**Single-syringe infusion pump for the laboratory bench**

**Who needs it**
- Laboratory staff who dose or withdraw liquid for hours at a steady, set rate. Not for use on people.

**What it must do**
- Push or pull the plunger of one syringe, filled beforehand and laid in from above.
- Push with 140 N and pull with 65 N.
- Plunger speed 0.05 mm/h to 45 mm/min, in increments under 1 µm.
- Plunger travel at least 105 mm.
- Let the user move the drive to a new syringe by hand in seconds, with no more than 20 N on any release.
- Hold the plunger when power fails, and when a low-hanging tube sucks on it.
- Stop by itself at an end point that the user sets.

**What it must fit**
- Barrels 6.5 to 42 mm outside: syringes to 60 mL, and 140 mL part filled.
- Barrel flanges 1 to 4.5 mm thick; plunger discs to 42 mm across and 1 to 3.5 mm thick.
- Supply: 11 V DC, 0.75 A at most, plug 5.5 x 2.5 mm.
- Data: two 6P4C serial sockets and one DE-9 socket with 4-40 posts 25 mm apart.

**Size and mass**
- Bench area within 260 x 170 mm, without cables or the syringe's overhang.
- No more than 2 kg.

**Environment**
- Wiped with water or 70% ethanol.
- A syringe spilled on top must not reach the electronics.

**Making it**
- 3,000 a year.
- We are a small instrument works: no press tools for shaped sheet metal, and assembly by hand.

## Design

**Where the force goes**

I take 156 N of push as the design load, a tenth over the brief. For the pull, a vacuum in a 60 mL syringe of 27 mm bore draws 573 mm² x 0.1 N/mm² = 57 N. With the plunger's friction I design for 75 N.

The syringe lies above a flat deck, with motor and boards below. A moulded holder carries the barrel at one end, a pusher block runs on two rods, and an end plate closes the row. If the screw's thrust went into the end plate, the deck and rods would carry 156 N between the two blocks. I put the thrust bearings in the holder instead. Barrel and screw then pull against each other inside one piece, and the screw is in tension while infusing.

A motor in line with the screw is simplest, but the row already fills the case. Motor and encoder add 46 mm to an overall 230 mm, which breaks the 260 mm limit. So the motor hangs under the deck and drives by a toothed belt, 15 teeth to 28. That also settles resolution. A 1/4-20 screw advances 1.27 mm a turn, so a half step of a 400-step motor gives 1.27 x 15/28/800 = 0.85 µm. Driven directly it would be 1.6 µm.

**The offset between plunger and screw**

A 90° V takes every barrel without inserts, but the axis rises with size. With the V's bottom 14 mm above the deck, a 42 mm barrel has its axis at 14 + 21 x 1.414 = 43.7 mm. The screw lies at 15.5 mm, and 30.5 mm behind the syringe. The offset is therefore 41.5 mm, and the pusher wants to tip with 156 x 41.5 = 6,500 N mm.

Two PTFE-lined bushes on the rear rod, 14 mm between centres, take this with 460 N each. At a friction of 0.06 they add 55 N, so I size the nut for 215 N. The front rod runs in a loose 6.35 mm bore and stops the pusher from turning; two tight rods would bind.

Thread friction of 0.15 asks 148 N mm at the screw. The half nut's flanks press the screw sideways with up to 215 x tan 30° = 124 N, and the bronze bush that backs it adds about 40 N mm. At the motor that is 188 x 15/28 = 101 N mm. A 0.26 N m, 1.3 A stepper run at 0.88 A gives 175 N mm. Its windings then take 2 x 0.88² x 2.4 = 3.7 W of the 8.25 W supply; at 1.3 A they would take 8.1 W and leave almost nothing for the electronics.

**Letting go of the screw**

With a closed nut, 105 mm of travel takes over two minutes at top speed. I use a brass half nut in a vertical bore of the pusher. A spring pulls an 18° acetal wedge over it, which takes up the thread's play. Pressing the button 4.5 mm withdraws the wedge, and its slot lifts the nut by a cross pin, 4.5 x tan 18° = 1.46 mm less 0.1 mm of play. The spring gives 11 to 17 N, so with friction the button needs 12 to 18 N.

**Holding barrel and plunger**

The top of a 42 mm barrel stands 64.7 mm above the deck. The clamp's arm starts at 20 mm and lifts 45 mm, to 65 mm. Its stem runs down through the deck, and with the arm down its head hangs 1.8 mm above the case's floor, so the lift uses the depth of the case. A long spring presses with 8 N when low and 17.5 N at full lift. Turned by 113°, the arm parks on the holder and leaves the V open from above for barrels to about 36 mm. The cap of its grip then stands 18 mm from the syringe's axis, so for a larger barrel the user turns the arm outward and lets it down into its slot.

While infusing, the barrel's flange bears on the holder. While withdrawing, a sheet bracket holds it. Its slotted ears slide to a gap of 5 mm and are clamped by two thumbscrews. At 0.3 N m an M4 screw clamps with about 375 N, so two hold 2 x 375 x 0.15 = 112 N.

In the pusher, a third knob drives a plate that pinches the plunger's disc against a steel face plate, so suction can't move it. With a 1 mL syringe the disc's rim bears 9 mm below the plate's stud. That bends the M4 core by 156 x 9 / 3.04 mm³ = 460 N/mm², too much for ordinary stainless, so the stud is 17-4PH.

The end point is a collar clamped on the front rod with a hex key, which parks in a grommet at the holder's rear. The motor stalls against the collar, and the encoder tells the controller.

**How the pieces are made**

Cover and base are laser cut and bent from 1.2 mm steel, with the cover's corners welded, then powder coated. They need about 0.11 m² of sheet, or 1.0 kg. In 2 mm they would weigh 1.7 kg, and the pump would break its limit. Motor mount, board angles, bracket and face plate are also laser cut, so none needs a press tool.

Holder, pusher, end plate, clamp and anti-siphon plate are moulded in PA6-GF30, and the release button in acetal. At 3,000 a year a mould pays back in bosses, pockets and cross bores that come in one shot. It asks for draft, coring from an open side and even walls. The bores that guide or locate moving parts in holder and pusher are reamed afterwards. Lead screw, stem, collar and stud are turned, and so is the half nut, which is then milled and parted. Overlay, gasket and display pad are die cut; the keypad is pressed silicone.

I buy the motor, pulleys, belt, ground rods, bushes, thrust bearings, thumbscrews, switch, sockets and fasteners.

**Putting it together**

Overlay, keypad and control board are fitted to the cover first. The pusher is built up with its nut, button and plate. The holder gets its clamp, then the screw, bearings, pulley with belt, and lock nut, which is set through a hole in the end wall that a plug closes. Rods, bracket, collar, pusher and end plate follow. This whole drive is screwed to the deck from below, with the belt through its window. The motor hangs on a slotted mount and is drawn down to tension the belt. Ports, switch and wiring come next, and the base closes the case.

**Check against the brief**

The model that follows doesn't have the flatter wedge, the clamp's softer spring, the seal under the holder's rib and the stem's wiper yet. All four hold up its release, and so do the limits for the motor's current.

- Push 140 N: met on motor torque, 101 of 175 N mm at 156 N. The wedge's hold is to be tested. With friction of 0.1 throughout, the nut pushes it back with about 9 N against the spring's 11 N. If the screw's turning cancels the flanks' friction, that rises to about 12 N, and the nut may open. The wedge must be flatter than 2 x 5.7° = 11.4°, where this friction alone holds it, even at a stall. Acetal near a greased screw may slip at 0.05, which asks for 5.7°, so its friction must be measured before the angle, the button's longer travel and its softer spring are worked out.
- Pull 65 N: met with a 60 mL syringe, but the bracket is the weak piece. At 75 N, bearing about 16 mm either side of the axis, the 12 mm strip under its V sees about 200 N/mm² with the ears taken as hinged, against a proof stress near 210; at 65 N it sees 173. A 140 mL syringe pulled against a closed line can draw 113 N and may bend it or slip it in its thumbscrews. So the current's limit must keep that pull under 75 N, or the bracket must be thicker and held harder.
- Speed: 45 mm/min is 66 rev/min at the motor; force at that speed is to be tested. At 0.05 mm/h a half step comes once a minute, so I step in eighths, every 15 s.
- Increment: met, 0.85 µm in half steps.
- Travel: met, 122 mm with a 1.5 mm flange and 119 mm with a 4.5 mm one. The disc stops 8 mm from the flange, so a shorter plunger isn't emptied.
- Release: the button takes 18 N at most with the 18° wedge; with the flatter one its force is still to be worked out, within the 20 N. The clamp takes 19.3 N at full lift: 17.5 N for its spring, 0.5 N for its weight and, gripped 2.5 mm off the stem's axis, 2 x 0.2 x 18 x 2.5/14 = 1.3 N for friction in its 14 mm guide. A spring 10 mm longer when free would take 17.5 x 90/80 = 19.7 N alone, and the clamp would miss. So may the drawn one: springs commonly vary by 10%, here 1.75 N, and only 0.7 N is left. It must be made softer.
- Holding: the thread's 4° lead locks without power, and the pinched disc resists suction. But a loaded plunger also pushes on the nut's wedge, so holding at full push isn't sure until that is flatter.
- End point: not met yet, and to be tested. At a full stall the nut pushes the wedge back with 15 N or more, over its spring's 11 N, so it may skip before the encoder sees a stall. If it holds, a stall can reach 175/101 x 215 = 370 N at the nut, or some 270 N on a plunger, which may break a small glass syringe. So the controller limits the motor's current to suit the syringe; the limits are to be found by test. At the far end the same stall bears on the end plate, whose hold is to be tested.
- Barrels: met; all are clamped, with only 0.3 mm to spare at 42 mm as drawn. The mouldings' tolerances must still be added up, and the stem's collar shortened and the arm's back trimmed if they take more. With the arm outward in its slot, the largest can be laid straight in and the arm lifted past it. Arm and grip reach back 6.2 mm from a stem 27.5 mm off the axis, which leaves 21.3 mm against the barrel's 21 mm. A grip reaching back 8.2 mm would leave 19.3 mm, and an arm reaching back 9.5 mm only 18 mm. The face plate's notch is 31 mm wide, so a 38 mm plunger must be ribbed, not solid.
- Flanges and discs: met, to 5 mm and 4 mm; the 54 mm slot takes a disc 42 mm across.
- Supply and sockets: sockets met; total current to be tested.
- Bench area: met, 230 x 154 mm over screw heads and power jack.
- Mass: met, at about 1.8 kg.
- Wiping and spills: not met yet, and to be tested. Gasket, overlay and keypad bead close the large openings in the top. The end plate's two screw holes have no gasket, so nylon washers under the screws' heads seal them. The case has no vents, which would let a spill in: 8.25 W over 0.07 m² at 10 W/m²K warms it by only 12 K. But drips can enter the 12.6 mm hole round the screw in the holder's face and creep under the rib behind it to the belt's window, so that rib needs a gasket too. They can also follow the stem down its bore. The stem needs a wiper, whose drag has to fit into what the clamp's softer spring, weight and friction leave of the 20 N. Its form is to be worked out and its drag measured.

One weakness has no target. At full push and mid-span the rear rod bends by 6,500 x 152 / (12 x 200,000 x 63.6) = 0.0065 rad, which costs about 0.27 mm at the plunger of the largest syringe. Flow lags at the start and on reversal. This stays open: the buyer must say what lag is allowed. An 8 mm rod would cut it to 0.27 x (6/8)⁴ = 0.09 mm.

design.py (build123d, millimetres) builds the pieces and their assembly, and ends with product, the parts list, where each made piece names the folder of its shop programs. Its other words: bodies: what moves as one, the first standing still; joins: how the copies of a body hold; joints: a tree, each at 0 in the pose drawn; after: joints that move first; stops: copies that meet at the end of a range; loops: pins that close a linkage; couples: gears, screws, belts and cables; followers: pushed along until they touch; springs: their two ends; order: each copy with the way it comes from, and how far; show: about six seconds of the product at work; along: threaded on before the wire is fixed; pushed: stays until it is moved on; in_place: wound, tied or threaded where it sits; limbs: a latch, tab or flap that bends as part of its piece; yearly: how many are made in a year; spec: the ratings, loads, sizes and flows of such a product; turn: leaves its place by turning; aside: pushed off its place meanwhile; harnesses: wires and cables with their ends, holds and runs, cut to length. Part 1 of 3:

FILE: design.py
"""Programmable single-syringe infusion and withdrawal pump. The rear panel lies at y = 0."""
import math

from build123d import *


# Case
CASE_L, CASE_D, DECK_D = 225, 146, 98
BASE_Z, RIM_Z, FLANGE_Z, DECK_Z = 6, 7, 9, 79
SLOPE = 52
SHEET, BEND_R, COAT = 1.2, 2, 0.07
FLANGE, CASE_PLAY, SEAM = 15, 0.3, 0.2  # a weld's root gap is two SEAM
SIDE_SCREW_IN = 9.5
FEET = [(x, y) for x in (-98, 98) for y in (9.5, CASE_D - 9.5)]
FOOT_D, FOOT_SEAT = 14, 2.2
M3_CLEAR, M4_CLEAR, CLINCH_HOLE = 3.4, 4.5, 4.2
OUTER_R = BEND_R + SHEET
PANEL_HALF = CASE_L / 2 - OUTER_R
BASE_HALF = CASE_L / 2 - SHEET - CASE_PLAY
BASE_INSET = 2.5
SLOPE_L = (CASE_D - DECK_D) / math.cos(math.radians(SLOPE))
LIP_Z = DECK_Z - SLOPE_L * math.sin(math.radians(SLOPE))
SECTION = [(0, FLANGE_Z), (0, DECK_Z), (DECK_D, DECK_Z), (CASE_D, LIP_Z), (CASE_D, FLANGE_Z)]
TURNS = [0, 90, SLOPE, 90 - SLOPE, 0]  # at the section's corners

# Rear panel: x and z
POWER_X, ROCKER_Z, ROCKER_CUT = 83, 56.5, (13, 19.2)
PORT_Z, JACK_D = 25.8, 12
MODULAR_X, MODULAR_W, MODULAR_H, MODULAR_D = 16.3, 24, 14.5, 14  # two 6P4C jacks
DSUB_X, DSUB_POSTS, DSUB_RISE, DSUB_CUT = 47.3, 25, 6.3, (21.6, 11.4)  # DE-9 socket; its cut-out for rear mounting is 20.5 over the round corners
ANGLE_X = (-1.7, 68)
ANGLE_LEG, ANGLE_W = 11, 9
BRACKET_T = 1.5
BOARD_T = 1.6
PORT_BOARD_X, PORT_BOARD_Y = (-8, 74), (1.7, 38)
PORT_BOARD_TOP = PORT_Z - DSUB_RISE
PORT_BOARD_HOLES = [(x, SHEET + DSUB_RISE) for x in ANGLE_X]
MODULAR_PINS = [(MODULAR_X + side * MODULAR_W / 4 + (k - 1.5) * 1.27, 9 + k % 2 * 2.54) for side in (-1, 1) for k in range(4)]
DSUB_PINS = [(DSUB_X + (2 - k) * 2.77, 11.7) for k in range(5)] + [(DSUB_X + (1.5 - k) * 2.77, 8.86) for k in range(4)]
PEG_HOLE, MODULAR_PEGS, DSUB_LOCKS = 3.2, [(MODULAR_X + x, 5.5) for x in (-8.5, 8.5)], [(DSUB_X + side * DSUB_POSTS / 2, 10.3) for side in (-1, 1)]

# Power switch: z out of the panel. A spring in the rocker presses a plunger on the contact blade, which tips over as the plunger passes its ridge.
ROCKER_PIVOT, ROCKER_TILT, ROCKER_R, SWITCH_WELL = 1, 10, 8.3, (11.3, 16.9)
SWITCH_DEPTH, SWITCH_FLOOR, SWITCH_PLAY, TAB_W, TAB_T, TAB_PITCH = 12.5, -11.5, 0.1, 4.8, 0.8, 7
ROCKER_UNDER, SLEEVE_W, SLEEVE_L, SLEEVE_TAPER, PLUNGER_D, PLUNGER_L = 2, 3.6, 9, 15, 2.5, 6
BLADE_DROP, BLADE_TILT, BLADE_SLOPE, BLADE_T, KNUCKLE_R = 11, 6, 8, 0.4, 0.8
WING_Y, WING_H, CONTACT_Y, CONTACT_R = 3.1, 4.5, -5, 0.7
PLUNGER_REACH = PLUNGER_D / 2 + (BLADE_DROP * math.cos(math.radians(BLADE_TILT + BLADE_SLOPE)) - PLUNGER_D / 2) / math.cos(math.radians(ROCKER_TILT + BLADE_TILT + BLADE_SLOPE))
ROCKER_SPRING = {"wire": 0.3, "outer": 2.4, "active_coils": 9, "free_length": 8.6, "fitted_length": PLUNGER_REACH - PLUNGER_L}

# Front panel: to the right and upward from the middle of the slope's top edge
OVERLAY, OVERLAY_AT, OVERLAY_T = (160, 62), (0, -45), 0.25
WINDOW, WINDOW_AT = (46, 15), (-48.5, -33.5)
KEY_L, KEY_W, KEY_PROUD, KEY_GAP = 13, 6.5, 2.5, 0.3
KEYPAD = [(-74, -65.5), (-25, -65.5), (-25, -57.5), (74.5, -57.5), (74.5, -44.5), (-74, -44.5)]
KEYPAD_WALL, WEB_Z, WEB_T, BEAD_W, BEAD_SQUEEZE = 1.5, 5.6, 0.7, 0.8, 0.3
KEYS = [Location((-67.5 + 12 * k, -56), 90) for k in range(4)] + [Location((-12 + 19.25 * k, -51)) for k in range(5)]
LAMPS = [(x, -26 - 7 * k) for x in (-18.5, 0.5) for k in range(3)] + [(23, -40), (50, -40)]
LAMP_HOLE, LAMP_LEGS = 3.5, [(-1.27, 0), (1.27, 0)]
STANDOFF_L, STANDOFFS = 8, [(side * x, y) for side in (-1, 0, 1) for x, y in ((70, -17.5), (75, -68))]
CONTROL_BOARD, CONTROL_BOARD_AT = (160, 60), (0, -42.75)
LCD, LCD_AT, LCD_T = (50, 22), (WINDOW_AT[0], WINDOW_AT[1] + 1.25), 2.8
LCD_PAD, LCD_LIFT = (46, 18), 2
LCD_PINS = [(LCD_AT[0] + (k - 5.5) * 2.54, LCD_AT[1] + LCD[1] / 2 + 1.27) for k in range(12)]
PIN_HOLE, BOARD_HOLE = 0.9, 3.2
TACT_H, TACT_TRAVEL, TACT_LEGS = 5, 0.25, (9, 4.5)

# Drive: y from the syringe's axis, z from the deck
AXIS_Y = 54
REAR_Y, SCREW_Y, ROD_Y, ROD_Z = -46, -30.5, 18, 15.5
THRUST, SUCTION = 156, 75  # newtons to push a plunger (215 at the nut), and to draw a vacuum in a 60 mL syringe
MOTOR_TORQUE = 175
DRAFT, RIB_DRAFT, EDGE_R = 1, 0.5, 1.5
ROD_D, ROD_SEAT, ROD_L, ROD_X = 6, 5.93, 174, -69.5
SCREW_D, LEAD, THREAD_H, ROOT_W, FLANK = 6.35, 1.27, 0.78, 0.21, 30  # 1/4-20 UNC, greased
THREAD_L, JOURNAL_D, DRIVE_JOURNAL, END_D, END_JOURNAL = 157.5, 3.97, 37.5, 2.97, 5.5
THREAD_CHAMFER = 0.9
LOCK_THREAD, FLAT_R, FLAT_L = 6.7, 1.6, 5  # M4 for the lock nut, then the pulley's flat
BUSH_D, END_BUSH_D, END_BUSH_SEAT, BUSH_L, BUSH_FLANGE, BEARING_T, RACE_T = 8, 6, 5.95, 4, 2, 4, 1.1
INSERT_D, INSERT_L, LONG_INSERT_L, BOSS_D = 5, 6, 8, 9.5  # M4 heat-set inserts, drawn as melted in; their knurls lie in the plastic

# Holder: x from the face that the barrel's flange bears on
HOLDER_X, HOLDER_L, HOLDER_FRONT, HOLDER_H, HOLDER_WALL = -55, 51, 37, 33.5, 3
VEE_Z = 14  # 90 degrees, for barrels 6.5 to 42 across: ISO 7886 syringes to 60 mL, and 140 mL
SLOT_W, SLOT_Z = 19.5, 20
STEM_AT, STEM_BORE, GUIDE_D, GUIDE_Z = (-25.5, 27.5), 8.03, 14, 6
RIB_X, RIB_T = -14.25, 4.5  # carries the screw's thrust, and keeps the ends of its two bushes apart
HOLDER_BOSSES = [(x, y) for x in (-44.5, -19) for y in (-11, 11)]
THUMB_X, THUMB_Z, RECESS, RECESS_L = -7, 25.5, 1.5, (24.5, 17.5)
PAD_L, PAD_DEEP = 11.3, 10.5  # round the thumbscrews' inserts
KEY_HOLE_AT, KEY_HOLE_D, GROMMET_D, GROMMET_FLANGE, GROMMET_WEB = (-38.2, 4.5), 4, 6.5, 1.2, 1
ACCESS_D = 13  # in the end wall, for the outer bush, its bearing and the lock nut's socket
GASKET_IN, GASKET_T, GASKET_SEAT = 1, 1, 0.7  # under the rim
BUSH_SEAT = RIB_T / 2 + 0.05
SHOULDER_X, PULLEY_X = (HOLDER_X + RIB_X + side * (BUSH_SEAT + BUSH_FLANGE + BEARING_T) for side in (1, -1))

# Flange bracket: x from its inner face
FLANGE_GAP, FLANGE_GAP_LEAST, FLANGE_GAP_MOST = 1.5, 0.5, 5
EAR_L, EAR_H, BRACKET_FOOT, BRACKET_WAIST = 16.5, 13, 1.5, 7
EAR_PLAY = 0.15  # for the bends; the thumbscrews spring the ears shut
EAR_HALF = (HOLDER_FRONT - REAR_Y) / 2 - RECESS + EAR_PLAY
HOLDER_MID = (HOLDER_FRONT + REAR_Y) / 2

# Barrel clamp: x along its arm
ARM_BACK, ARM_REACH, ARM_W, ARM_T, ARM_R = 6.2, 31, 16, 6.5, 0.6  # turned outward, its back passes a barrel of 42
GRIP_L, GRIP_H, GRIP_WAIST, CAP_W, CAP_T = 16.2, 25.5, 13, 18.5, 2
GRIP_CORE = 22  # deeper than the stem's seat, so that the drill's point has room
PARK_ANGLE, CLAMP_LIFT = 23, 45
STEM_D, STEM_END_D, STEM_SEAT, STEM_IN, STEM_COLLAR_L, STEM_HEAD_T = 8, 7, 6.95, 21, 29, 2
STEM_L = STEM_HEAD_T + STEM_COLLAR_L + CLAMP_LIFT + SLOT_Z - GUIDE_Z + STEM_IN
PARKED = HOLDER_H - SLOT_Z
CLAMP_SPRING = {"wire": 0.9, "outer": 11.5, "active_coils": 22, "free_length": 109, "fitted_length": STEM_COLLAR_L + CLAMP_LIFT - PARKED}

# Pusher: x from its open face
PUSHER_X, PUSHER_T, PUSHER_FRONT, PUSHER_FOOT, PUSHER_TOP, WALL = 23, 20, 34, 2.5, 37.5, 2.5
FACE_T, NOTCH_W, NOTCH_ANGLE = 2, 31, 40  # the notch clears a plunger as wide as the barrel's bore
FACE_SCREWS = [(y, z) for y in (-41.5, 30) for z in (6.5, 32)] + [(0, 6.5)]
DISC_SLOT, STUD_SLOT = (54, 7), (28, 12)  # wide and deep
PLATE_T, PLATE_GAP, PLATE_TOP, PLATE_WAIST, TONGUE_W, TONGUE_Z, STUD_Z = 3, 1, 39.5, 22, 23, 11, 32.5
BUTTON_W, BUTTON_T, BUTTON_DOWN, BUTTON_UP, BUTTON_WALL, BUTTON_TRAVEL = 13, 5, 11, 20, 2, 4.5
SLIDE_BUSH_D, SLIDE_BUSH_SEAT, SLIDE_BUSH_L, FRONT_BORE = 8, 7.97, 6, 6.35  # two lined bushes on the rear rod guide, the front rod stops the turn
STEADY_D, STEADY_L = 9.525, 6.35  # a bush that bears the screw against the half nut
FACE_HOLE, FACE_SINK, PLATE_HOLE, PLATE_SINK = 2.7, 5, 5.2, 8.9
COLLAR_RECESS = 0.5  # the collar passes the face plate, so a plunger comes to 8 from the barrel's flange

# Release: y and z from the screw's axis. The spring draws the button's wedge over the half nut, which holds it in mesh and takes up the thread's play.
NUT_X, NUT_BORE, NUT_PLAY, NUT_CUT, NUT_TOP, NUT_WALL = 13, 10, 0.03, 1.5, 14.5, 2
WEDGE, WEDGE_T, WEDGE_Z, WEDGE_TIP, WEDGE_PLAY, RAMP_Z, TAKE_UP = 18, 4, (5.8, 17), 7.5, 0.2, 7, 1.5
PIN_D, PIN_L, PIN_Z = 3, 8, 11.5
NUT_MINOR, NUT_MAJOR, NUT_ROOT_W = 5.1, 6.5, 0.1  # 1/4-20 UNC
NUT_PHASE = (SHOULDER_X - PUSHER_X - NUT_X + LEAD / 2) % LEAD
NUT_LIFT = BUTTON_TRAVEL * math.tan(math.radians(WEDGE))  # 0.9 clears the thread
BUTTON_REACH, SPRING_SEAT = SCREW_Y - REAR_Y + BUTTON_TRAVEL, -6.5
NUT_SPRING = {"wire": 0.8, "outer": 7.5, "active_coils": 10, "free_length": 26, "fitted_length": SPRING_SEAT + BUTTON_REACH + BUTTON_T - BUTTON_WALL}

# Thumbscrews, end plate, stop collar
KNOB_D, KNOB_T, NECK_D, NECK_L, KNOB_RIBS = 15.5, 4.5, 10, 2.5, 48
STUD_D, STUD_PITCH, KNOB_THREAD = 4, 0.7, 5
THUMB_THREAD, THUMB_COLLAR_D, THUMB_COLLAR = 8, 7.8, 1.2
PLATE_STUD_L, HEAD_D, HEAD_RIM, HEAD_SUNK, PIVOT_D, PIVOT_L, WASHER_T = 25, 7.8, 0.2, 0.2, 5, 2.9, 1
CHAMFER = 0.4
END_X, END_T, END_FRONT, END_H, END_BOSSES = 97, 9.5, 32, 24.3, (-40.5, 25.5)
END_WALLS, END_POCKETS = (3.6, 7.2), [((-36.5, -1), 11), ((1, 21), 11), ((-36.5, -34), 22), ((-27, -22.5), 22), ((-13.5, -1), 22), ((1, 13.5), 22)]  # their ends and heights
END_SOCKET = ROD_X + ROD_L - END_X
COLLAR_X, COLLAR_D, COLLAR_BORE, COLLAR_T, COLLAR_TILT, COLLAR_SCREW = 13.7, 16, 6.1, 7, 35, 5

# Motor and belt
MOTOR_X, MOTOR_Y, MOTOR_SIDE, MOTOR_L, MOTOR_HOLES, MOTOR_PILOT = -64, 33, 42.3, 34, 31, 22  # NEMA 17
ENCODER_D, ENCODER_L = 30, 12  # on the motor's back; it tells a stall at any speed
BELT_PITCH, BELT_TEETH, BELT_W, MOTOR_TEETH, SCREW_TEETH = 2, 79, 6, 15, 28
PULLEY_FACE, PULLEY_L, HUB_D = 9, 15, 13
BELT_WINDOW, BELT_WINDOW_AT = (10, 27), (PULLEY_X - PULLEY_FACE / 2, AXIS_Y + SCREW_Y + 3)
MOUNT_Y, MOUNT_L, TENSION = (MOTOR_Y - 23, MOTOR_Y + 23), 42.5, 3
PITCH_R = {n: n * BELT_PITCH / math.tau for n in (MOTOR_TEETH, SCREW_TEETH)}
BELT_RUNS = BELT_TEETH * BELT_PITCH - math.pi * sum(PITCH_R.values())
CENTRES = (BELT_RUNS + math.sqrt(BELT_RUNS**2 - 8 * (PITCH_R[SCREW_TEETH] - PITCH_R[MOTOR_TEETH]) ** 2)) / 4
BELT_LEAN = math.asin((MOTOR_Y - AXIS_Y - SCREW_Y) / CENTRES)
MOTOR_Z = DECK_Z + ROD_Z - CENTRES * math.cos(BELT_LEAN)
MOUNT_DROP = DECK_Z - SHEET - MOTOR_Z
MOUNT_H = MOUNT_DROP + 23
DECK_SCREWS = [(HOLDER_X + x, AXIS_Y + y) for x, y in HOLDER_BOSSES] + [(END_X + END_T / 2, AXIS_Y + y) for y in END_BOSSES]
MOUNT_SCREWS = [(x, y) for x, y in DECK_SCREWS[:4] if y < AXIS_Y]
SEALED_SCREWS, SEAL_D, SEAL_T = DECK_SCREWS[4:], 9, 1  # the end plate has no gasket
TIE_MOUNTS, TIE_MOUNT, TIE_MOUNT_H = [(62, 54), (10, 66)], 12.5, 3.2  # under the deck, for the supply's wires

UP, DOWN = (Align.CENTER, Align.CENTER, Align.MIN), (Align.CENTER, Align.CENTER, Align.MAX)
TO_X, FROM_X, TO_Y, FROM_Y, OVER = Rot(0, 90, 0), Rot(0, -90, 0), Rot(-90, 0, 0), Rot(90, 0, 0), Rot(180, 0, 0)
FRONT = Plane((0, DECK_D, DECK_Z), x_dir=(-1, 0, 0), z_dir=(0, math.sin(math.radians(SLOPE)), math.cos(math.radians(SLOPE))))
RAMP = Pos(0, 0, RAMP_Z) * Rot(-WEDGE, 0, 0)
CRADLE = Pos(0, 0, ROCKER_PIVOT - BLADE_DROP)
SET_SCREWS = [Pos(0, 0, (PULLEY_L + PULLEY_FACE) / 2) * Rot(0, 0, turn) * TO_X for turn in (0, 90)]
PANELS = [(Pos(*a) * Rot(0, 0, math.degrees(math.atan2(b[1] - a[1], b[0] - a[0]))), math.dist(a, b)) for a, b in zip(SECTION, SECTION[1:])]
SIDE_SCREWS = [tuple((start * Pos(length / 2, -SIDE_SCREW_IN)).position)[:2] for start, length in PANELS[:3]]


def tan(degrees):
    return math.tan(math.radians(degrees))


def span(u, v, radius=0):
    """A rectangle from u[0] to u[1] and from v[0] to v[1]."""
    with BuildSketch(mode=Mode.PRIVATE) as sketch:
        with Locations((sum(u) / 2, sum(v) / 2)):
            Rectangle(u[1] - u[0], v[1] - v[0])
        if radius:
            fillet(sketch.vertices(), radius)
    return sketch.sketch


def turned(profile):
    """A round piece from its outline of (r, z)."""
    with BuildPart() as piece:
        with BuildSketch(Plane.XZ):
            Polygon(*profile, align=None)
        revolve(axis=Axis.Z)
    return piece.part


def ring(bore, outside, length):
    return turned([(bore / 2, 0), (outside / 2, 0), (outside / 2, length), (bore / 2, length)])


def seat(d, grip, depth):
    """A cored hole: straight where it grips, drafted beyond."""
    return turned([(0, 0), (d / 2, 0), (d / 2, grip), (d / 2 - depth * tan(DRAFT), depth), (0, depth)])


def thread_groove(root, crest, root_w):
    """One turn of the lead thread's groove, between two radii."""
    mouth = root_w / 2 + abs(crest - root) * tan(FLANK)
    with BuildPart() as groove:
        with BuildSketch(Plane.XZ):
            Polygon((root, -root_w / 2), (crest, -mouth), (crest, mouth), (root, root_w / 2), align=None)
        sweep(path=Edge.make_helix(LEAD, LEAD, SCREW_D / 2), is_frenet=True)
    return groove.part


# ---------------------------------------------------------------- case

def rear_cutouts():
    with BuildSketch() as cuts:
        with Locations((POWER_X, ROCKER_Z)):
            Rectangle(*(size + 2 * COAT for size in ROCKER_CUT))
        with Locations((POWER_X, PORT_Z)):
            Circle(JACK_D / 2 + 0.2)
        with Locations((MODULAR_X, PORT_BOARD_TOP + MODULAR_H / 2)):
            Rectangle(MODULAR_W + 0.6, MODULAR_H + 0.6)
        with Locations((DSUB_X, PORT_Z)):
            add(d_shape(*DSUB_CUT))
        with Locations(*[(x, PORT_Z) for x in (*ANGLE_X, DSUB_X - DSUB_POSTS / 2, DSUB_X + DSUB_POSTS / 2)]):
            Circle(M3_CLEAR / 2)
    return cuts.sketch


def deck_cutouts():
    with BuildSketch() as cuts:
        with Locations(*DECK_SCREWS):
            Circle(M4_CLEAR / 2)
        with Locations(BELT_WINDOW_AT):
            RectangleRounded(*BELT_WINDOW, 2)
        with Locations((HOLDER_X + STEM_AT[0], AXIS_Y + STEM_AT[1])):
            Circle(GUIDE_D / 2 - 0.25)
    return cuts.sketch


def key_holes():
    with BuildSketch() as cuts, Locations(*KEYS):
        RectangleRounded(KEY_L + 2 * KEY_GAP, KEY_W + 2 * KEY_GAP, 1 + KEY_GAP)
    return cuts.sketch


def front_cutouts():
    with BuildSketch() as cuts:
        add(key_holes())
        with Locations(*LAMPS):
            Circle(LAMP_HOLE / 2)
        with Locations(WINDOW_AT):
            RectangleRounded(*WINDOW, 1)
        with Locations(*STANDOFFS):
            Circle(CLINCH_HOLE / 2)
    return cuts.sketch


def case_body(inset):
    with BuildPart() as body:
        with BuildSketch(Plane.YZ):
            Polygon((0, -FLANGE), *SECTION[1:4], (CASE_D, -FLANGE), align=None)
            if inset:
                offset(amount=-inset, kind=Kind.INTERSECTION)
        extrude(amount=CASE_L / 2 - inset, both=True)
        fillet(body.edges(), OUTER_R - inset)
    return body.part


def corner_seam(turn):
    """The weld's groove in one corner, about the centre of the panels' bend: the mitre, a V between its tongues, and the slit beside them."""
    high = OUTER_R + 1
    with BuildPart() as seam:
        with BuildSketch():
            Polygon((0, -2 * FLANGE), (SEAM, -2 * FLANGE), (SEAM, 0), (SEAM + high * tan(turn / 6), high), (0, high), align=None)
            mirror(about=Plane.YZ)
        extrude(amount=high)
        with BuildSketch():
            Polygon((0, 0), (high * tan(turn / 2), high), (-high * tan(turn / 2), high), align=None)
        extrude(amount=SEAM, both=True)
    return seam.part


def make_cover():
    """Its six corners and mitres are welded shut and dressed round before the coat; the weld metal isn't drawn."""
    with BuildPart() as cover:
        add(case_body(0))
        add(case_body(SHEET), mode=Mode.SUBTRACT)
        split(bisect_by=Plane.XY.offset(RIM_Z))
        with BuildSketch(Plane.YZ.offset(PANEL_HALF), Plane.YZ.offset(-CASE_L / 2)):  # leaves the side flanges
            Polygon((0, -FLANGE), *SECTION[1:4], (CASE_D, -FLANGE), align=None)
            offset(amount=-FLANGE, kind=Kind.INTERSECTION)
            add(span((-1, CASE_D + 1), (0, FLANGE_Z)))
            with Locations(*SIDE_SCREWS):
                Circle(M3_CLEAR / 2)
        extrude(amount=OUTER_R, mode=Mode.SUBTRACT)
        for (start, _), turn in zip(PANELS[1:], TURNS[1:]):
            seam = Plane.YZ.offset(PANEL_HALF) * (start * Pos(OUTER_R * tan(turn / 2), -OUTER_R) * Rot(0, 0, turn / 2) * corner_seam(turn))
            add([seam, seam.mirror(Plane.YZ)], mode=Mode.SUBTRACT)
        for face, cuts in ((Plane.XZ, rear_cutouts()), (Plane.XY.offset(DECK_Z), deck_cutouts()), (FRONT, front_cutouts())):
            with BuildSketch(face):
                add(cuts)
            extrude(amount=-SHEET, mode=Mode.SUBTRACT)
    return cover.part


def base_side():
    with BuildSketch() as side:
        Polygon((0, -FLANGE), *SECTION[1:4], (CASE_D, -FLANGE), align=None)
        offset(amount=-BASE_INSET, kind=Kind.INTERSECTION)
        fillet(side.vertices(), 2)
        add(span((0, CASE_D), (BASE_Z + OUTER_R, DECK_Z)), mode=Mode.INTERSECT)
        with Locations(*SIDE_SCREWS):
            Circle(CLINCH_HOLE / 2, mode=Mode.SUBTRACT)
    return side.sketch


def make_base():
    with BuildPart() as base:
        with BuildSketch(Plane.XZ.offset(-BASE_INSET)):
            add(span((-BASE_HALF, BASE_HALF), (BASE_Z, DECK_Z), OUTER_R))
            add(span((SHEET - BASE_HALF, BASE_HALF - SHEET), (BASE_Z + SHEET, DECK_Z), BEND_R), mode=Mode.SUBTRACT)
            add(span((-CASE_L, CASE_L), (0, BASE_Z + OUTER_R)), mode=Mode.INTERSECT)
        extrude(amount=2 * BASE_INSET - CASE_D)
        with BuildSketch(Plane.YZ.offset(-BASE_HALF), Plane.YZ.offset(BASE_HALF - SHEET)):
            add(base_side())
        extrude(amount=SHEET)
        with Locations(*[(x, y, BASE_Z + SHEET) for x, y in FEET]):
            Hole(CLINCH_HOLE / 2, SHEET)
    return base.part


def angle_section(leg, other_leg):
    """Sheet bent square, its outer corner at the origin."""
    with BuildSketch(mode=Mode.PRIVATE) as section:
        add(span((0, 2 * leg), (0, 2 * other_leg), 2 * BRACKET_T))
        add(span((BRACKET_T, 2 * leg), (BRACKET_T, 2 * other_leg), BRACKET_T), mode=Mode.SUBTRACT)
        add(span((0, leg), (0, other_leg)), mode=Mode.INTERSECT)
    return section.sketch


def mount_leg_cutouts():
    """Slots let the motor tension the belt."""
    with BuildSketch() as cuts:
        with Locations((MOTOR_Y, -MOUNT_DROP)):
            SlotCenterToCenter(TENSION, MOTOR_PILOT + 0.5, rotation=90)
            with GridLocations(MOTOR_HOLES, MOTOR_HOLES, 2, 2):
                SlotCenterToCenter(TENSION, M3_CLEAR, rotation=90)
    return cuts.sketch


def mount_flange_cutouts():
    with BuildSketch() as cuts, Locations((-MOTOR_X, 0)):
        with Locations(BELT_WINDOW_AT):
            RectangleRounded(*BELT_WINDOW, 2)
        with Locations(*MOUNT_SCREWS):
            Circle(M4_CLEAR / 2)
    return cuts.sketch


def make_motor_mount():
    """Its origin lies on the motor's face, under the deck."""
    with BuildPart() as mount:
        with BuildSketch(Plane.XZ.offset(-MOUNT_Y[1])):
            add(angle_section(MOUNT_L, MOUNT_H), rotation=180)
        extrude(amount=MOUNT_Y[1] - MOUNT_Y[0])
        for face, cuts in ((Plane.YZ, mount_leg_cutouts()), (Plane.XY, mount_flange_cutouts())):
            with BuildSketch(face):
                add(cuts)
            extrude(amount=-BRACKET_T, mode=Mode.SUBTRACT)
    return mount.part


def make_board_angle():
    with BuildPart() as angle:
        with BuildSketch(Plane.YZ):
            add(angle_section(ANGLE_LEG, ANGLE_LEG))
        extrude(amount=ANGLE_W / 2, both=True)
        with Locations(Pos(0, DSUB_RISE, 0), Pos(0, 0, DSUB_RISE) * TO_Y):
            Cylinder(1.5, BRACKET_T, align=UP, mode=Mode.SUBTRACT)  # M3
    return angle.part


# ---------------------------------------------------------------- front panel and boards

def make_overlay():
    """One clear film, which shuts the display's window and the lamps' holes."""
    with BuildPart() as overlay:
        with BuildSketch():
            with Locations(OVERLAY_AT):
                RectangleRounded(*OVERLAY, 3)
            add(key_holes(), mode=Mode.SUBTRACT)
        extrude(amount=OVERLAY_T)
    return overlay.part


def make_display_pad():
    with BuildPart() as pad:
        with BuildSketch():
            RectangleRounded(*LCD_PAD, 1)
        extrude(amount=LCD_LIFT)
    return pad.part


def keypad_outline(inset=0):
    with BuildSketch(mode=Mode.PRIVATE) as outline:
        Polygon(*KEYPAD, align=None)
        fillet(outline.vertices(), 2)
        if inset:
            offset(amount=-inset)
    return outline.sketch


def make_keypad():
    """One mat with all keys on its web. Its wall stands on the board and presses a bead against the panel, all round the keys' holes."""
    with BuildPart() as keypad:
        with BuildSketch(Plane.XY.offset(WEB_Z)), Locations(*KEYS):
            RectangleRounded(KEY_L, KEY_W, 1)
        extrude(amount=STANDOFF_L + KEY_PROUD - WEB_Z, taper=DRAFT)
        fillet(keypad.edges().group_by(Axis.Z)[-1], 0.6)
        extrude(keypad_outline(), WEB_Z + WEB_T)
        extrude(keypad_outline() - keypad_outline(BEAD_W), STANDOFF_L - SHEET + BEAD_SQUEEZE)
        extrude(keypad_outline(KEYPAD_WALL), WEB_Z, mode=Mode.SUBTRACT)
        with Locations(Plane.XY.offset(TACT_H)), Locations(*KEYS):
            Cylinder(2, WEB_Z - TACT_H, align=UP)
        with Locations((-35, KEYPAD[0][1])):
            Box(22, 4, 2.5, align=UP, mode=Mode.SUBTRACT)  # over the pins of two plugs
    return keypad.part


def make_control_board():
    """Seen from the front panel: keys, lamps and display above, the circuit below."""
    with BuildPart() as board:
        with BuildSketch():
            with Locations(CONTROL_BOARD_AT):
                RectangleRounded(*CONTROL_BOARD, 2)
            with Locations(*STANDOFFS):
                Circle(BOARD_HOLE / 2, mode=Mode.SUBTRACT)
            with Locations(*LCD_PINS, *[(x + leg, y) for x, y in LAMPS for leg, _ in LAMP_LEGS]):
                Circle(PIN_HOLE / 2, mode=Mode.SUBTRACT)
        extrude(amount=BOARD_T)
    return board.part


def make_port_board():
    with BuildPart() as board:
        with BuildSketch():
            add(span(PORT_BOARD_X, PORT_BOARD_Y, 2))
            with Locations(*PORT_BOARD_HOLES):
                Circle(BOARD_HOLE / 2, mode=Mode.SUBTRACT)
            with Locations(*MODULAR_PEGS, *DSUB_LOCKS):
                Circle(PEG_HOLE / 2, mode=Mode.SUBTRACT)
            with Locations(*MODULAR_PINS, *DSUB_PINS):
                Circle(PIN_HOLE / 2, mode=Mode.SUBTRACT)
        extrude(amount=BOARD_T)
    return board.part


# ---------------------------------------------------------------- holder

def vee(bottom, half_angle=45):
    with BuildSketch(mode=Mode.PRIVATE) as notch:
        Polygon((0, bottom), (40 * tan(half_angle), bottom + 40), (-40 * tan(half_angle), bottom + 40), align=None)
    return notch.sketch


def holder_body(inset=0):
    """The block with its V and the clamp's slot; with an inset, the room behind a wall of that thickness."""
    with BuildPart() as body:
        with BuildSketch():
            add(span((inset - HOLDER_L, -inset), (REAR_Y + inset, HOLDER_FRONT - inset)))
        extrude(amount=HOLDER_H - inset, taper=DRAFT)
        with BuildSketch(Plane.YZ):
            add(vee(VEE_Z - inset * math.sqrt(2)))
        extrude(amount=-HOLDER_L, mode=Mode.SUBTRACT)
        with BuildSketch(Plane.XZ), Locations((STEM_AT[0], SLOT_Z - inset)):
            Trapezoid(SLOT_W + 2 * inset, HOLDER_H, 90 + DRAFT, align=(Align.CENTER, Align.MIN))
        extrude(amount=-HOLDER_FRONT, mode=Mode.SUBTRACT)
        corners = [edge for edge in body.edges() if len([v for v in edge.vertices() if v.Z < 0.01]) == 1]
        fillet([*body.edges().group_by(Axis.Z)[-1], *corners], 1.2)
    return body.part


def gasket_outline():
    outer, inner = (span((inset - HOLDER_L, -inset), (REAR_Y + inset, HOLDER_FRONT - inset), 0.5) for inset in (GASKET_IN, HOLDER_WALL + 0.2))
    return outer - inner


def make_gasket():
    """Keeps spills on the deck from the belt's window and the stem's hole."""
    with BuildPart() as gasket:
        extrude(gasket_outline(), GASKET_T)
    return gasket.part


def holder_room():
    lean, pads = HOLDER_H * tan(DRAFT), [(REAR_Y, REAR_Y + PAD_DEEP), (HOLDER_FRONT - PAD_DEEP, HOLDER_FRONT)]
    with BuildPart() as ribs:
        with BuildSketch(Plane.XY.offset(HOLDER_H)):
            with Locations((RIB_X, HOLDER_MID)):
                Rectangle(RIB_T + 2 * (HOLDER_H - ROD_Z) * tan(RIB_DRAFT), HOLDER_FRONT - REAR_Y)
            for pad in pads:
                add(span((-PAD_L - 1.8, 0), pad), mode=Mode.SUBTRACT)
            add(span((HOLDER_BOSSES[0][0], RIB_X), (HOLDER_BOSSES[0][1] - 1.3, HOLDER_BOSSES[0][1] + 1.3)))
        extrude(amount=-HOLDER_H, taper=RIB_DRAFT)
        with Locations((KEY_HOLE_AT[0], HOLDER_BOSSES[0][1])):
            Box(GROMMET_D, 3, KEY_HOLE_AT[1] + KEY_HOLE_D / 2, align=UP, mode=Mode.SUBTRACT)  # lets the hex key pass
        with Locations(*HOLDER_BOSSES):
            Cone(BOSS_D / 2, BOSS_D / 2 + lean / 2, HOLDER_H, align=UP)
            add(seat(INSERT_D, INSERT_L, HOLDER_H), mode=Mode.SUBTRACT)
        with Locations((*STEM_AT, GUIDE_Z)):
            Cone(GUIDE_D / 2, GUIDE_D / 2 + lean, HOLDER_H, align=UP)
        with BuildSketch(Plane.XY.offset(HOLDER_H)):
            add([span((-PAD_L, 0), pad) for pad in pads])
        extrude(amount=THUMB_Z - BOSS_D / 2 + 0.5 - HOLDER_H, taper=RIB_DRAFT)
    with BuildPart() as room:
        add(holder_body(HOLDER_WALL) - ribs.part)
        extrude(gasket_outline(), GASKET_SEAT)
        with Locations((KEY_HOLE_AT[0], REAR_Y + GROMMET_FLANGE + GROMMET_WEB)):
            Box(GROMMET_D + 0.5, 2, KEY_HOLE_AT[1] + GROMMET_D / 2 + 0.3, align=(Align.CENTER, Align.MIN, Align.MIN))
    return room.part


def holder_bores():
    """Rod sockets, the bushes' seat and the way to it."""
    with BuildPart() as bores:
        with Locations(*[Pos(ROD_X - HOLDER_X, y, ROD_Z) * TO_X for y in (-ROD_Y, ROD_Y)]):
            Cylinder(ROD_SEAT / 2, 2 - RIB_X, align=UP)
        with Locations(Pos(RIB_X - RIB_T / 2 - 0.2, SCREW_Y, ROD_Z) * TO_X):
            Cylinder(BUSH_D / 2, 4.2 - RIB_X, align=UP)
        with Locations(Pos(-HOLDER_WALL - 1, SCREW_Y, ROD_Z) * TO_X):
            Cylinder(6.3, HOLDER_WALL + 3, align=UP)
    return bores.part


def holder_recess(front):
    """The seat of a bracket's ear with its insert's hole; at the rear, also the seat of the hex key's grommet."""
    y, way = (HOLDER_FRONT, -1) if front else (REAR_Y, 1)
    with BuildPart() as recess:
        with BuildSketch(Plane.XZ.offset(-y - way * RECESS)):
            add(span((-RECESS_L[front], 8), (THUMB_Z - EAR_H / 2 - 0.5, HOLDER_H + 8), EAR_H / 2))
        extrude(amount=way * (RECESS + 2))
        with Locations(Pos(THUMB_X, y + way * RECESS, THUMB_Z) * Rot(-90 * way, 0, 0)):
            Cylinder(INSERT_D / 2, THUMB_THREAD - 0.5, align=UP)
        if not front:
            with Locations(Pos(KEY_HOLE_AT[0], y, KEY_HOLE_AT[1]) * TO_Y):
                Cylinder(GROMMET_D / 2 + 0.1, 2 * GROMMET_FLANGE)
                Cylinder(KEY_HOLE_D / 2, GROMMET_FLANGE + GROMMET_WEB, align=UP)
    return recess.part


def holder_access():
    with BuildPart() as access, Locations(Pos(-HOLDER_L, SCREW_Y, ROD_Z) * TO_X):
        Cylinder(ACCESS_D / 2, HOLDER_WALL + 1, align=UP)
        Cylinder(ACCESS_D / 2 + 2, 1)  # a square seat for the plug's head
    return access.part


def make_holder():
    with BuildPart() as holder:
        add(holder_body())
        add([holder_room(), holder_bores(), holder_access(), holder_recess(False), holder_recess(True)], mode=Mode.SUBTRACT)
        with Locations(STEM_AT):
            Hole(STEM_BORE / 2, HOLDER_H)
    return holder.part


def bracket_web():
    """The flange bracket between its two bends."""
    half, top, waist = EAR_HALF - BRACKET_T, THUMB_Z + EAR_H / 2, THUMB_Z - EAR_H / 2
    with BuildSketch() as web:
        add(span((REAR_Y + BRACKET_WAIST, HOLDER_FRONT - BRACKET_WAIST), (BRACKET_FOOT, top), 1))
        add(span((HOLDER_MID - half, HOLDER_MID + half), (waist, top)))
        add(vee(VEE_Z - 0.5), mode=Mode.SUBTRACT)
        with Locations((-ROD_Y, ROD_Z), (ROD_Y, ROD_Z)):
            Circle(4, mode=Mode.SUBTRACT)
        with Locations((SCREW_Y, ROD_Z)):
            Circle(6, mode=Mode.SUBTRACT)
    return web.sketch


def bracket_ear():
    with BuildSketch() as ear:
        add(span((-EAR_L, -BRACKET_T), (THUMB_Z - EAR_H / 2, THUMB_Z + EAR_H / 2)))
        fillet(ear.vertices().group_by(Axis.X)[0], EAR_H / 2 - 1)
        with Locations((THUMB_X - FLANGE_GAP_MOST / 2 + (M4_CLEAR - STUD_D) / 2, THUMB_Z)):
            SlotCenterToCenter(FLANGE_GAP_MOST, M4_CLEAR, mode=Mode.SUBTRACT)
    return ear.sketch


def make_flange_bracket():
    with BuildPart() as bracket:
        with BuildSketch(Plane.YZ):
            add(bracket_web())
        extrude(amount=BRACKET_T)
        with BuildSketch(Plane.XY.offset(THUMB_Z)), Locations((BRACKET_T, HOLDER_MID + EAR_HALF + BRACKET_T)):
            add(angle_section(2 * BRACKET_T + 0.5, 2 * BRACKET_T + 0.5), rotation=180)
        bend = extrude(amount=EAR_H / 2, both=True)
        with BuildSketch(Plane.XZ.offset(-HOLDER_MID - EAR_HALF)):
            add(bracket_ear())
        ear = extrude(amount=-BRACKET_T)
        mirror([bend, ear], about=Plane.XZ.offset(-HOLDER_MID))
    return bracket.part


def clamp_scoop():
    """The finger hollow in one side of the grip."""
    with BuildPart() as scoop:
        with BuildSketch(Plane.YZ.offset(-ARM_BACK - 3)) as section:
            add(span((GRIP_WAIST / 2, CAP_W), (ARM_T, GRIP_H - CAP_T + 0.5)))
            fillet(section.vertices().group_by(Axis.X)[0].sort_by(Axis.Y)[-1], 5)
        extrude(amount=GRIP_L + 10)
    return scoop.part


def clamp_room():
    with BuildPart() as room:
        with BuildSketch():
            add(span((STEM_END_D / 2 + WALL, ARM_REACH - WALL), (WALL - ARM_W / 2, ARM_W / 2 - WALL), 1))
        extrude(amount=ARM_T - 2, taper=DRAFT)
        with BuildSketch():
            add(span((STEM_END_D / 2 + 2, GRIP_L - ARM_BACK - 2), (WALL - GRIP_WAIST / 2, GRIP_WAIST / 2 - WALL)))
            Circle(STEM_SEAT / 2 - 0.25)
        extrude(amount=GRIP_CORE, taper=RIB_DRAFT)
    return room.part


def make_clamp():
    with BuildPart() as grip:
        with BuildSketch(Plane.XY.offset(ARM_T)):
            add(span((-ARM_BACK + 1, GRIP_L - ARM_BACK), (-CAP_W / 2, CAP_W / 2), 2.5))
        extrude(amount=GRIP_H - ARM_T, taper=DRAFT)
        with Locations((GRIP_L / 2 - ARM_BACK, 0, GRIP_H + 39.6)):
            Cylinder(40, CAP_W, rotation=(90, 0, 0), mode=Mode.SUBTRACT)  # dished for the fingertip
        with BuildSketch(Plane.XZ):  # blends into the arm
            add(span((0, GRIP_L - ARM_BACK + 4.5), (ARM_T, ARM_T + 5)))
            with Locations((GRIP_L - ARM_BACK + 4.8, ARM_T + 5)):
                Circle(5, mode=Mode.SUBTRACT)
        extrude(amount=GRIP_WAIST / 2, both=True)
        add([clamp_scoop(), clamp_scoop().mirror(Plane.XZ)], mode=Mode.SUBTRACT)
    with BuildPart() as clamp:
        with BuildSketch(Plane.XY.offset(ARM_T)):
            add(span((-ARM_BACK, ARM_REACH), (-ARM_W / 2, ARM_W / 2), 2.5))
        extrude(amount=-ARM_T, taper=DRAFT)
        fillet(clamp.edges().group_by(Axis.Z)[-1], ARM_R)
        add(grip.part)
        add(clamp_room(), mode=Mode.SUBTRACT)
        Cylinder(STEM_SEAT / 2, STEM_IN, align=UP, mode=Mode.SUBTRACT)
    return clamp.part


# The head carries the spring, the collar ends the lift, and the knurled end, which passes the guide, is pressed into the clamp.
STEM = [(0, 0), (5.7, 0), (6, 0.3), (6, STEM_HEAD_T), (4.6, STEM_HEAD_T), (4.6, STEM_HEAD_T + STEM_COLLAR_L), (STEM_D / 2 - 0.02, STEM_HEAD_T + STEM_COLLAR_L),
        (STEM_D / 2 - 0.02, STEM_L - STEM_IN), (STEM_END_D / 2, STEM_L - STEM_IN), (STEM_END_D / 2, STEM_L - 1), (STEM_END_D / 2 - 0.5, STEM_L), (0, STEM_L)]


def make_stem():
    return turned(STEM)


# ---------------------------------------------------------------- pusher

def pusher_outline(inset=0):
    return span((REAR_Y + inset, PUSHER_FRONT - inset), (PUSHER_FOOT + inset, PUSHER_TOP - inset), EDGE_R)


def pusher_body(inset=0):
    with BuildPart() as body:
        with BuildSketch(Plane.YZ):
            add(pusher_outline(inset))
        extrude(amount=PUSHER_T - inset, taper=DRAFT)
        fillet(body.edges().group_by(Axis.X)[-1], 1)
    return body.part


def pusher_room():
    back, lean, tube = Plane.YZ.offset(PUSHER_T - 1), PUSHER_T * tan(RIB_DRAFT), NUT_BORE / 2 + NUT_WALL
    with BuildPart() as room:
        add(pusher_body(WALL))
        with Locations(*[Pos(0, y, z) * TO_X for y, z in FACE_SCREWS]):
            Cone(3, 3 + lean, PUSHER_T, align=UP, mode=Mode.SUBTRACT)
            Cone(1.12, 0.97, PUSHER_T - 4, align=UP)
        with BuildSketch(Location((NUT_X, SCREW_Y))):  # round the nut
            Circle(tube)
            Trapezoid(2 * (tube + tube * tan(DRAFT)), tube, 90 - DRAFT, rotation=90, align=(Align.CENTER, Align.MAX))
        extrude(amount=PUSHER_TOP, mode=Mode.SUBTRACT)
        with BuildSketch(back):  # round the wedge
            add(span((REAR_Y + 1, SCREW_Y + WEDGE_TIP + BUTTON_TRAVEL + WALL), (ROD_Z + 1, PUSHER_TOP - 1)))
        extrude(amount=NUT_X - WEDGE_T / 2 - WALL + 1 - PUSHER_T, taper=RIB_DRAFT, mode=Mode.SUBTRACT)
        with BuildSketch(back):  # round the spring
            add(span((REAR_Y + 1, SCREW_Y), (ROD_Z - 6.5, ROD_Z + 6.5)))
        extrude(amount=DISC_SLOT[1] + 1 - PUSHER_T, taper=RIB_DRAFT, mode=Mode.SUBTRACT)
        for y, d in ((-ROD_Y, SLIDE_BUSH_D), (ROD_Y, FRONT_BORE), (SCREW_Y, STEADY_D)):
            with Locations(Pos(0, y, ROD_Z) * TO_X):
                Cone(d / 2 + 2.1, d / 2 + 2.1 + lean, NUT_X if y == SCREW_Y else PUSHER_T, align=UP, mode=Mode.SUBTRACT)
        with Locations(Pos(STUD_SLOT[1], 0, STUD_Z) * TO_X):
            Cone(BOSS_D / 2, BOSS_D / 2 + lean, PUSHER_T, align=UP, mode=Mode.SUBTRACT)
        with Locations(Pos(0, ROD_Y, ROD_Z) * TO_X):
            Cylinder(COLLAR_D / 2, COLLAR_RECESS, align=UP)
        with Locations(Pos(0, SCREW_Y, ROD_Z + PIN_Z) * TO_X):
            Cylinder(PIN_D / 2 + 0.5, NUT_X, align=UP)  # the way in for the nut's pin
    return room.part


def pusher_mouth():
    """The opening in the top, for the plunger's disc and the plate."""
    with BuildPart() as mouth:
        for wide, deep in (DISC_SLOT, STUD_SLOT):
            with BuildSketch(Plane.YZ):
                add(span((-wide / 2, wide / 2), (PUSHER_TOP - WALL - 0.6, PUSHER_TOP + 1)))
            extrude(amount=deep, taper=RIB_DRAFT)
    return mouth.part


def button_outline(inset=0):
    with BuildSketch(mode=Mode.PRIVATE) as outline:
        add(span((inset - BUTTON_W / 2, BUTTON_W / 2 - inset), (inset - BUTTON_DOWN, BUTTON_UP - BUTTON_W / 2)))
        with Locations((0, BUTTON_UP - BUTTON_W / 2)):
            Circle(BUTTON_W / 2 - inset)
    return outline.sketch


def pusher_tunnel():
    """The wedge's way, the spring's pocket, and the recess and notch behind the button."""
    end, wall = WEDGE_TIP + BUTTON_TRAVEL + 0.5, REAR_Y - SCREW_Y
    with BuildPart() as tunnel:
        with BuildSketch(Plane.XZ.offset(-end)), Locations((0, sum(WEDGE_Z) / 2)):
            Rectangle(WEDGE_T + WEDGE_PLAY, WEDGE_Z[1] - WEDGE_Z[0] + WEDGE_PLAY / 2)
        extrude(amount=end - wall + 1, taper=-RIB_DRAFT)
        with Locations(Pos(0, SPRING_SEAT, 0) * FROM_Y):
            Cone(3.9, 4, SPRING_SEAT - wall + 1, align=UP)
        with BuildSketch(Plane.XZ.offset(-wall - 1)):
            add(button_outline(1))
            with Locations((-BUTTON_W / 2, 0)):
                Circle(3)
        extrude(amount=2)
    return Pos(NUT_X, SCREW_Y, ROD_Z) * tunnel.part


def nut_bore():
    """Reamed from below."""
    return Pos(NUT_X, SCREW_Y, ROD_Z) * turned([(0, -ROD_Z), (NUT_BORE / 2, -ROD_Z), (NUT_BORE / 2, WEDGE_Z[1]), (0, WEDGE_Z[1] + NUT_BORE / 2 * tan(31))])


def make_pusher():
    with BuildPart() as pusher:
        add(pusher_body())
        add([pusher_room(), pusher_mouth(), pusher_tunnel(), nut_bore()], mode=Mode.SUBTRACT)
        with BuildSketch(Plane.YZ):
            for y, z, d in ((-ROD_Y, ROD_Z, SLIDE_BUSH_SEAT), (ROD_Y, ROD_Z, FRONT_BORE), (SCREW_Y, ROD_Z, SCREW_D + 1), (0, STUD_Z, INSERT_D)):
                with Locations((y, z)):
                    Circle(d / 2)
        extrude(amount=PUSHER_T, mode=Mode.SUBTRACT)
        with Locations(Pos(0, SCREW_Y, ROD_Z) * TO_X):
            Cylinder(STEADY_D / 2, STEADY_L, align=UP, mode=Mode.SUBTRACT)
    return pusher.part


def face_plate_outline():
    with BuildSketch() as outline:
        add(pusher_outline())
        add(vee(VEE_Z, NOTCH_ANGLE) & span((-NOTCH_W / 2, NOTCH_W / 2), (0, PLATE_TOP)), mode=Mode.SUBTRACT)
        with Locations((-ROD_Y, ROD_Z), (SCREW_Y, ROD_Z)):
            Circle(3.75, mode=Mode.SUBTRACT)
        with Locations((ROD_Y, ROD_Z)):
            Circle(COLLAR_D / 2 + 1, mode=Mode.SUBTRACT)
    return outline.sketch


def make_face_plate():
    with BuildPart() as plate:
        with BuildSketch(Plane.YZ):
            add(face_plate_outline())
        extrude(amount=FACE_T)
        with Locations(*[Pos(0, y, z) * FROM_X for y, z in FACE_SCREWS]):
            CounterSinkHole(FACE_HOLE / 2, FACE_SINK / 2, FACE_T, 90)
    return plate.part

def make_siphon_plate():
    with BuildPart() as plate:
        with BuildSketch(Plane.YZ) as outline:
            add(span((0.5 - DISC_SLOT[0] / 2, DISC_SLOT[0] / 2 - 0.5), (PLATE_WAIST, PLATE_TOP)))
            add(span((-TONGUE_W / 2, TONGUE_W / 2), (TONGUE_Z, PLATE_TOP)))
            fillet(outline.vertices(), 2.5)
        extrude(amount=PLATE_T)
        fillet(plate.edges().filter_by(Plane.YZ), 1.2)
        with Locations(Pos(0, 0, STUD_Z) * FROM_X):
            CounterSinkHole(PLATE_HOLE / 2, PLATE_SINK / 2, PLATE_T, 90)
    return plate.part


def make_half_nut():
    """A round slide that sits on the screw, which runs along x. The wedge bears on the sloping floor of its fork."""
    with BuildPart() as nut:
        with Locations((0, 0, NUT_CUT)):
            Cylinder((NUT_BORE - NUT_PLAY) / 2, NUT_TOP - NUT_CUT, align=UP)
        chamfer(nut.edges().group_by(Axis.Z)[-1], CHAMFER)
        with Locations(RAMP):
            Box(WEDGE_T + WEDGE_PLAY, 3 * NUT_BORE, NUT_TOP, align=UP, mode=Mode.SUBTRACT)
        with BuildSketch(Plane.YZ):
            Circle(NUT_MINOR / 2)
            with Locations((0, PIN_Z)):
                Circle(PIN_D / 2)
        extrude(amount=NUT_BORE, both=True, mode=Mode.SUBTRACT)
        with Locations(*[Pos(NUT_PHASE + k * LEAD, 0, 0) * TO_X for k in range(-6, 4)]):
            add(thread_groove(NUT_MAJOR / 2, NUT_MINOR / 2 - 0.05, NUT_ROOT_W), mode=Mode.SUBTRACT)
    return nut.part


def button_cap(inset=0):
    with BuildPart() as cap:
        with BuildSketch(Plane.XZ.offset(BUTTON_REACH)):
            add(button_outline(inset))
        extrude(amount=BUTTON_T - inset, taper=DRAFT)
        fillet(cap.edges().group_by(Axis.Y)[0], 0.8)
    return cap.part


def make_button():
    """Its origin lies on the screw's axis. Pressed, its slot lifts the nut by the pin; the slot's other end keeps it in the pusher."""
    root, step, (low, high) = 1 - BUTTON_REACH - BUTTON_T, -NUT_BORE / 2 - BUTTON_TRAVEL - 0.3, WEDGE_Z
    with BuildPart() as button:
        add(button_cap())
        add(button_cap(BUTTON_WALL), mode=Mode.SUBTRACT)
        with BuildSketch(Plane.YZ):  # the wedge
            Polygon((root, low), (step, low), (step, RAMP_Z - step * tan(WEDGE)), ((RAMP_Z - low) / tan(WEDGE), low), (WEDGE_TIP, low), (WEDGE_TIP, high), (root, high), align=None)
            SlotArc(Edge.make_line(*[(y, PIN_Z - y * tan(WEDGE)) for y in (-BUTTON_TRAVEL - 0.2, TAKE_UP)]), PIN_D + WEDGE_PLAY, mode=Mode.SUBTRACT)
            add(span((2 - BUTTON_REACH, step - WALL), (low + WALL, high - WALL), 1), mode=Mode.SUBTRACT)
        extrude(amount=WEDGE_T / 2, both=True)
        with Locations(Pos(0, root, 0) * TO_Y):
            Cone(2.8, 2.7, BUTTON_T - 1, align=UP)  # centres the spring
        with Locations(Pos(-BUTTON_W / 2, -BUTTON_REACH, 0) * FROM_Y):
            Box(2, 5, 3, align=UP)
    return button.part


# M4; the plate turns on the pivot behind the sunk head, and a nut clamps the washer that takes the thrust against the pivot's shoulder.
PLATE_STUD = [(0, 0), (HEAD_D / 2, 0), (HEAD_D / 2, HEAD_RIM), (PIVOT_D / 2, HEAD_RIM + (HEAD_D - PIVOT_D) / 2), (PIVOT_D / 2, PIVOT_L), (STUD_D / 2, PIVOT_L),
              (STUD_D / 2, PLATE_STUD_L - 0.5), (STUD_D / 2 - 0.5, PLATE_STUD_L), (0, PLATE_STUD_L)]


def make_plate_stud():
    return turned(PLATE_STUD)


# ---------------------------------------------------------------- guides and screw

def end_plate_room():
    with BuildPart() as room:
        for ends, high in END_POCKETS:
            with BuildSketch():
                add(span(END_WALLS, ends))
            extrude(amount=high, taper=RIB_DRAFT)
        with Locations(*[(END_T / 2, y) for y in END_BOSSES]):
            add(seat(INSERT_D, INSERT_L, END_H - 2))
    return room.part


def end_plate_bores():
    with BuildPart() as bores:
        for y, d, deep in ((-ROD_Y, ROD_SEAT, END_SOCKET), (ROD_Y, ROD_SEAT, END_SOCKET), (SCREW_Y, END_BUSH_SEAT, BUSH_L + 0.2), (SCREW_Y, END_D + 2, END_SOCKET)):
            with Locations(Pos(deep, y, ROD_Z) * FROM_X):
                Cylinder(d / 2, deep + 2, align=UP)
    return bores.part


def make_end_plate():
    with BuildPart() as plate:
        with BuildSketch():
            add(span((0, END_T), (REAR_Y, END_FRONT)))
        extrude(amount=END_H, taper=RIB_DRAFT)
        fillet(plate.edges() - plate.edges().group_by(Axis.Z)[0], EDGE_R)
        add([end_plate_room(), end_plate_bores()], mode=Mode.SUBTRACT)
    return plate.part


def make_lead_screw():
    """The thread begins at the thrust shoulder, z = 0; the pulley sits at -z."""
    with BuildPart() as screw:
        Cylinder(SCREW_D / 2, THREAD_L, rotation=(0, 0, 90), align=UP)
        chamfer(screw.edges().group_by(Axis.Z)[-1], THREAD_CHAMFER)
        with Locations(*[(0, 0, k * LEAD) for k in range(-1, int(THREAD_L / LEAD) + 2)]):
            add(thread_groove(SCREW_D / 2 - THREAD_H, SCREW_D / 2 + 0.05, ROOT_W), mode=Mode.SUBTRACT, clean=False)
        add(turned(DRIVE_END), clean=False)
        add(turned(FREE_END), clean=False)
        with Locations((FLAT_R + 1, 0, LOCK_THREAD - DRIVE_JOURNAL)):
            Box(2, JOURNAL_D, FLAT_L, align=UP, mode=Mode.SUBTRACT)  # for the pulley's set screw
    return screw.part


DRIVE_END = [(0, -DRIVE_JOURNAL), (STUD_D / 2 - 0.5, -DRIVE_JOURNAL), (STUD_D / 2, 0.5 - DRIVE_JOURNAL), (STUD_D / 2, LOCK_THREAD - DRIVE_JOURNAL),
             (JOURNAL_D / 2, LOCK_THREAD - DRIVE_JOURNAL), (JOURNAL_D / 2, 0), (0, 0)]
FREE_END = [(0, THREAD_L), (END_D / 2, THREAD_L), (END_D / 2, THREAD_L + END_JOURNAL - 0.3), (END_D / 2 - 0.3, THREAD_L + END_JOURNAL), (0, THREAD_L + END_JOURNAL)]


def make_collar():
    with BuildPart() as collar:
        Cylinder(COLLAR_D / 2, COLLAR_T, align=UP)
        chamfer(collar.edges().filter_by(GeomType.CIRCLE), CHAMFER)
        Hole(COLLAR_BORE / 2, COLLAR_T)
        with Locations(Pos(0, 0, COLLAR_T / 2) * FROM_X):
            Cylinder(COLLAR_SCREW / 2, COLLAR_D, align=UP, mode=Mode.SUBTRACT)  # M5
    return collar.part


def make_spring(sizes):
    return ring(sizes["outer"] - 2 * sizes["wire"], sizes["outer"], sizes["fitted_length"])
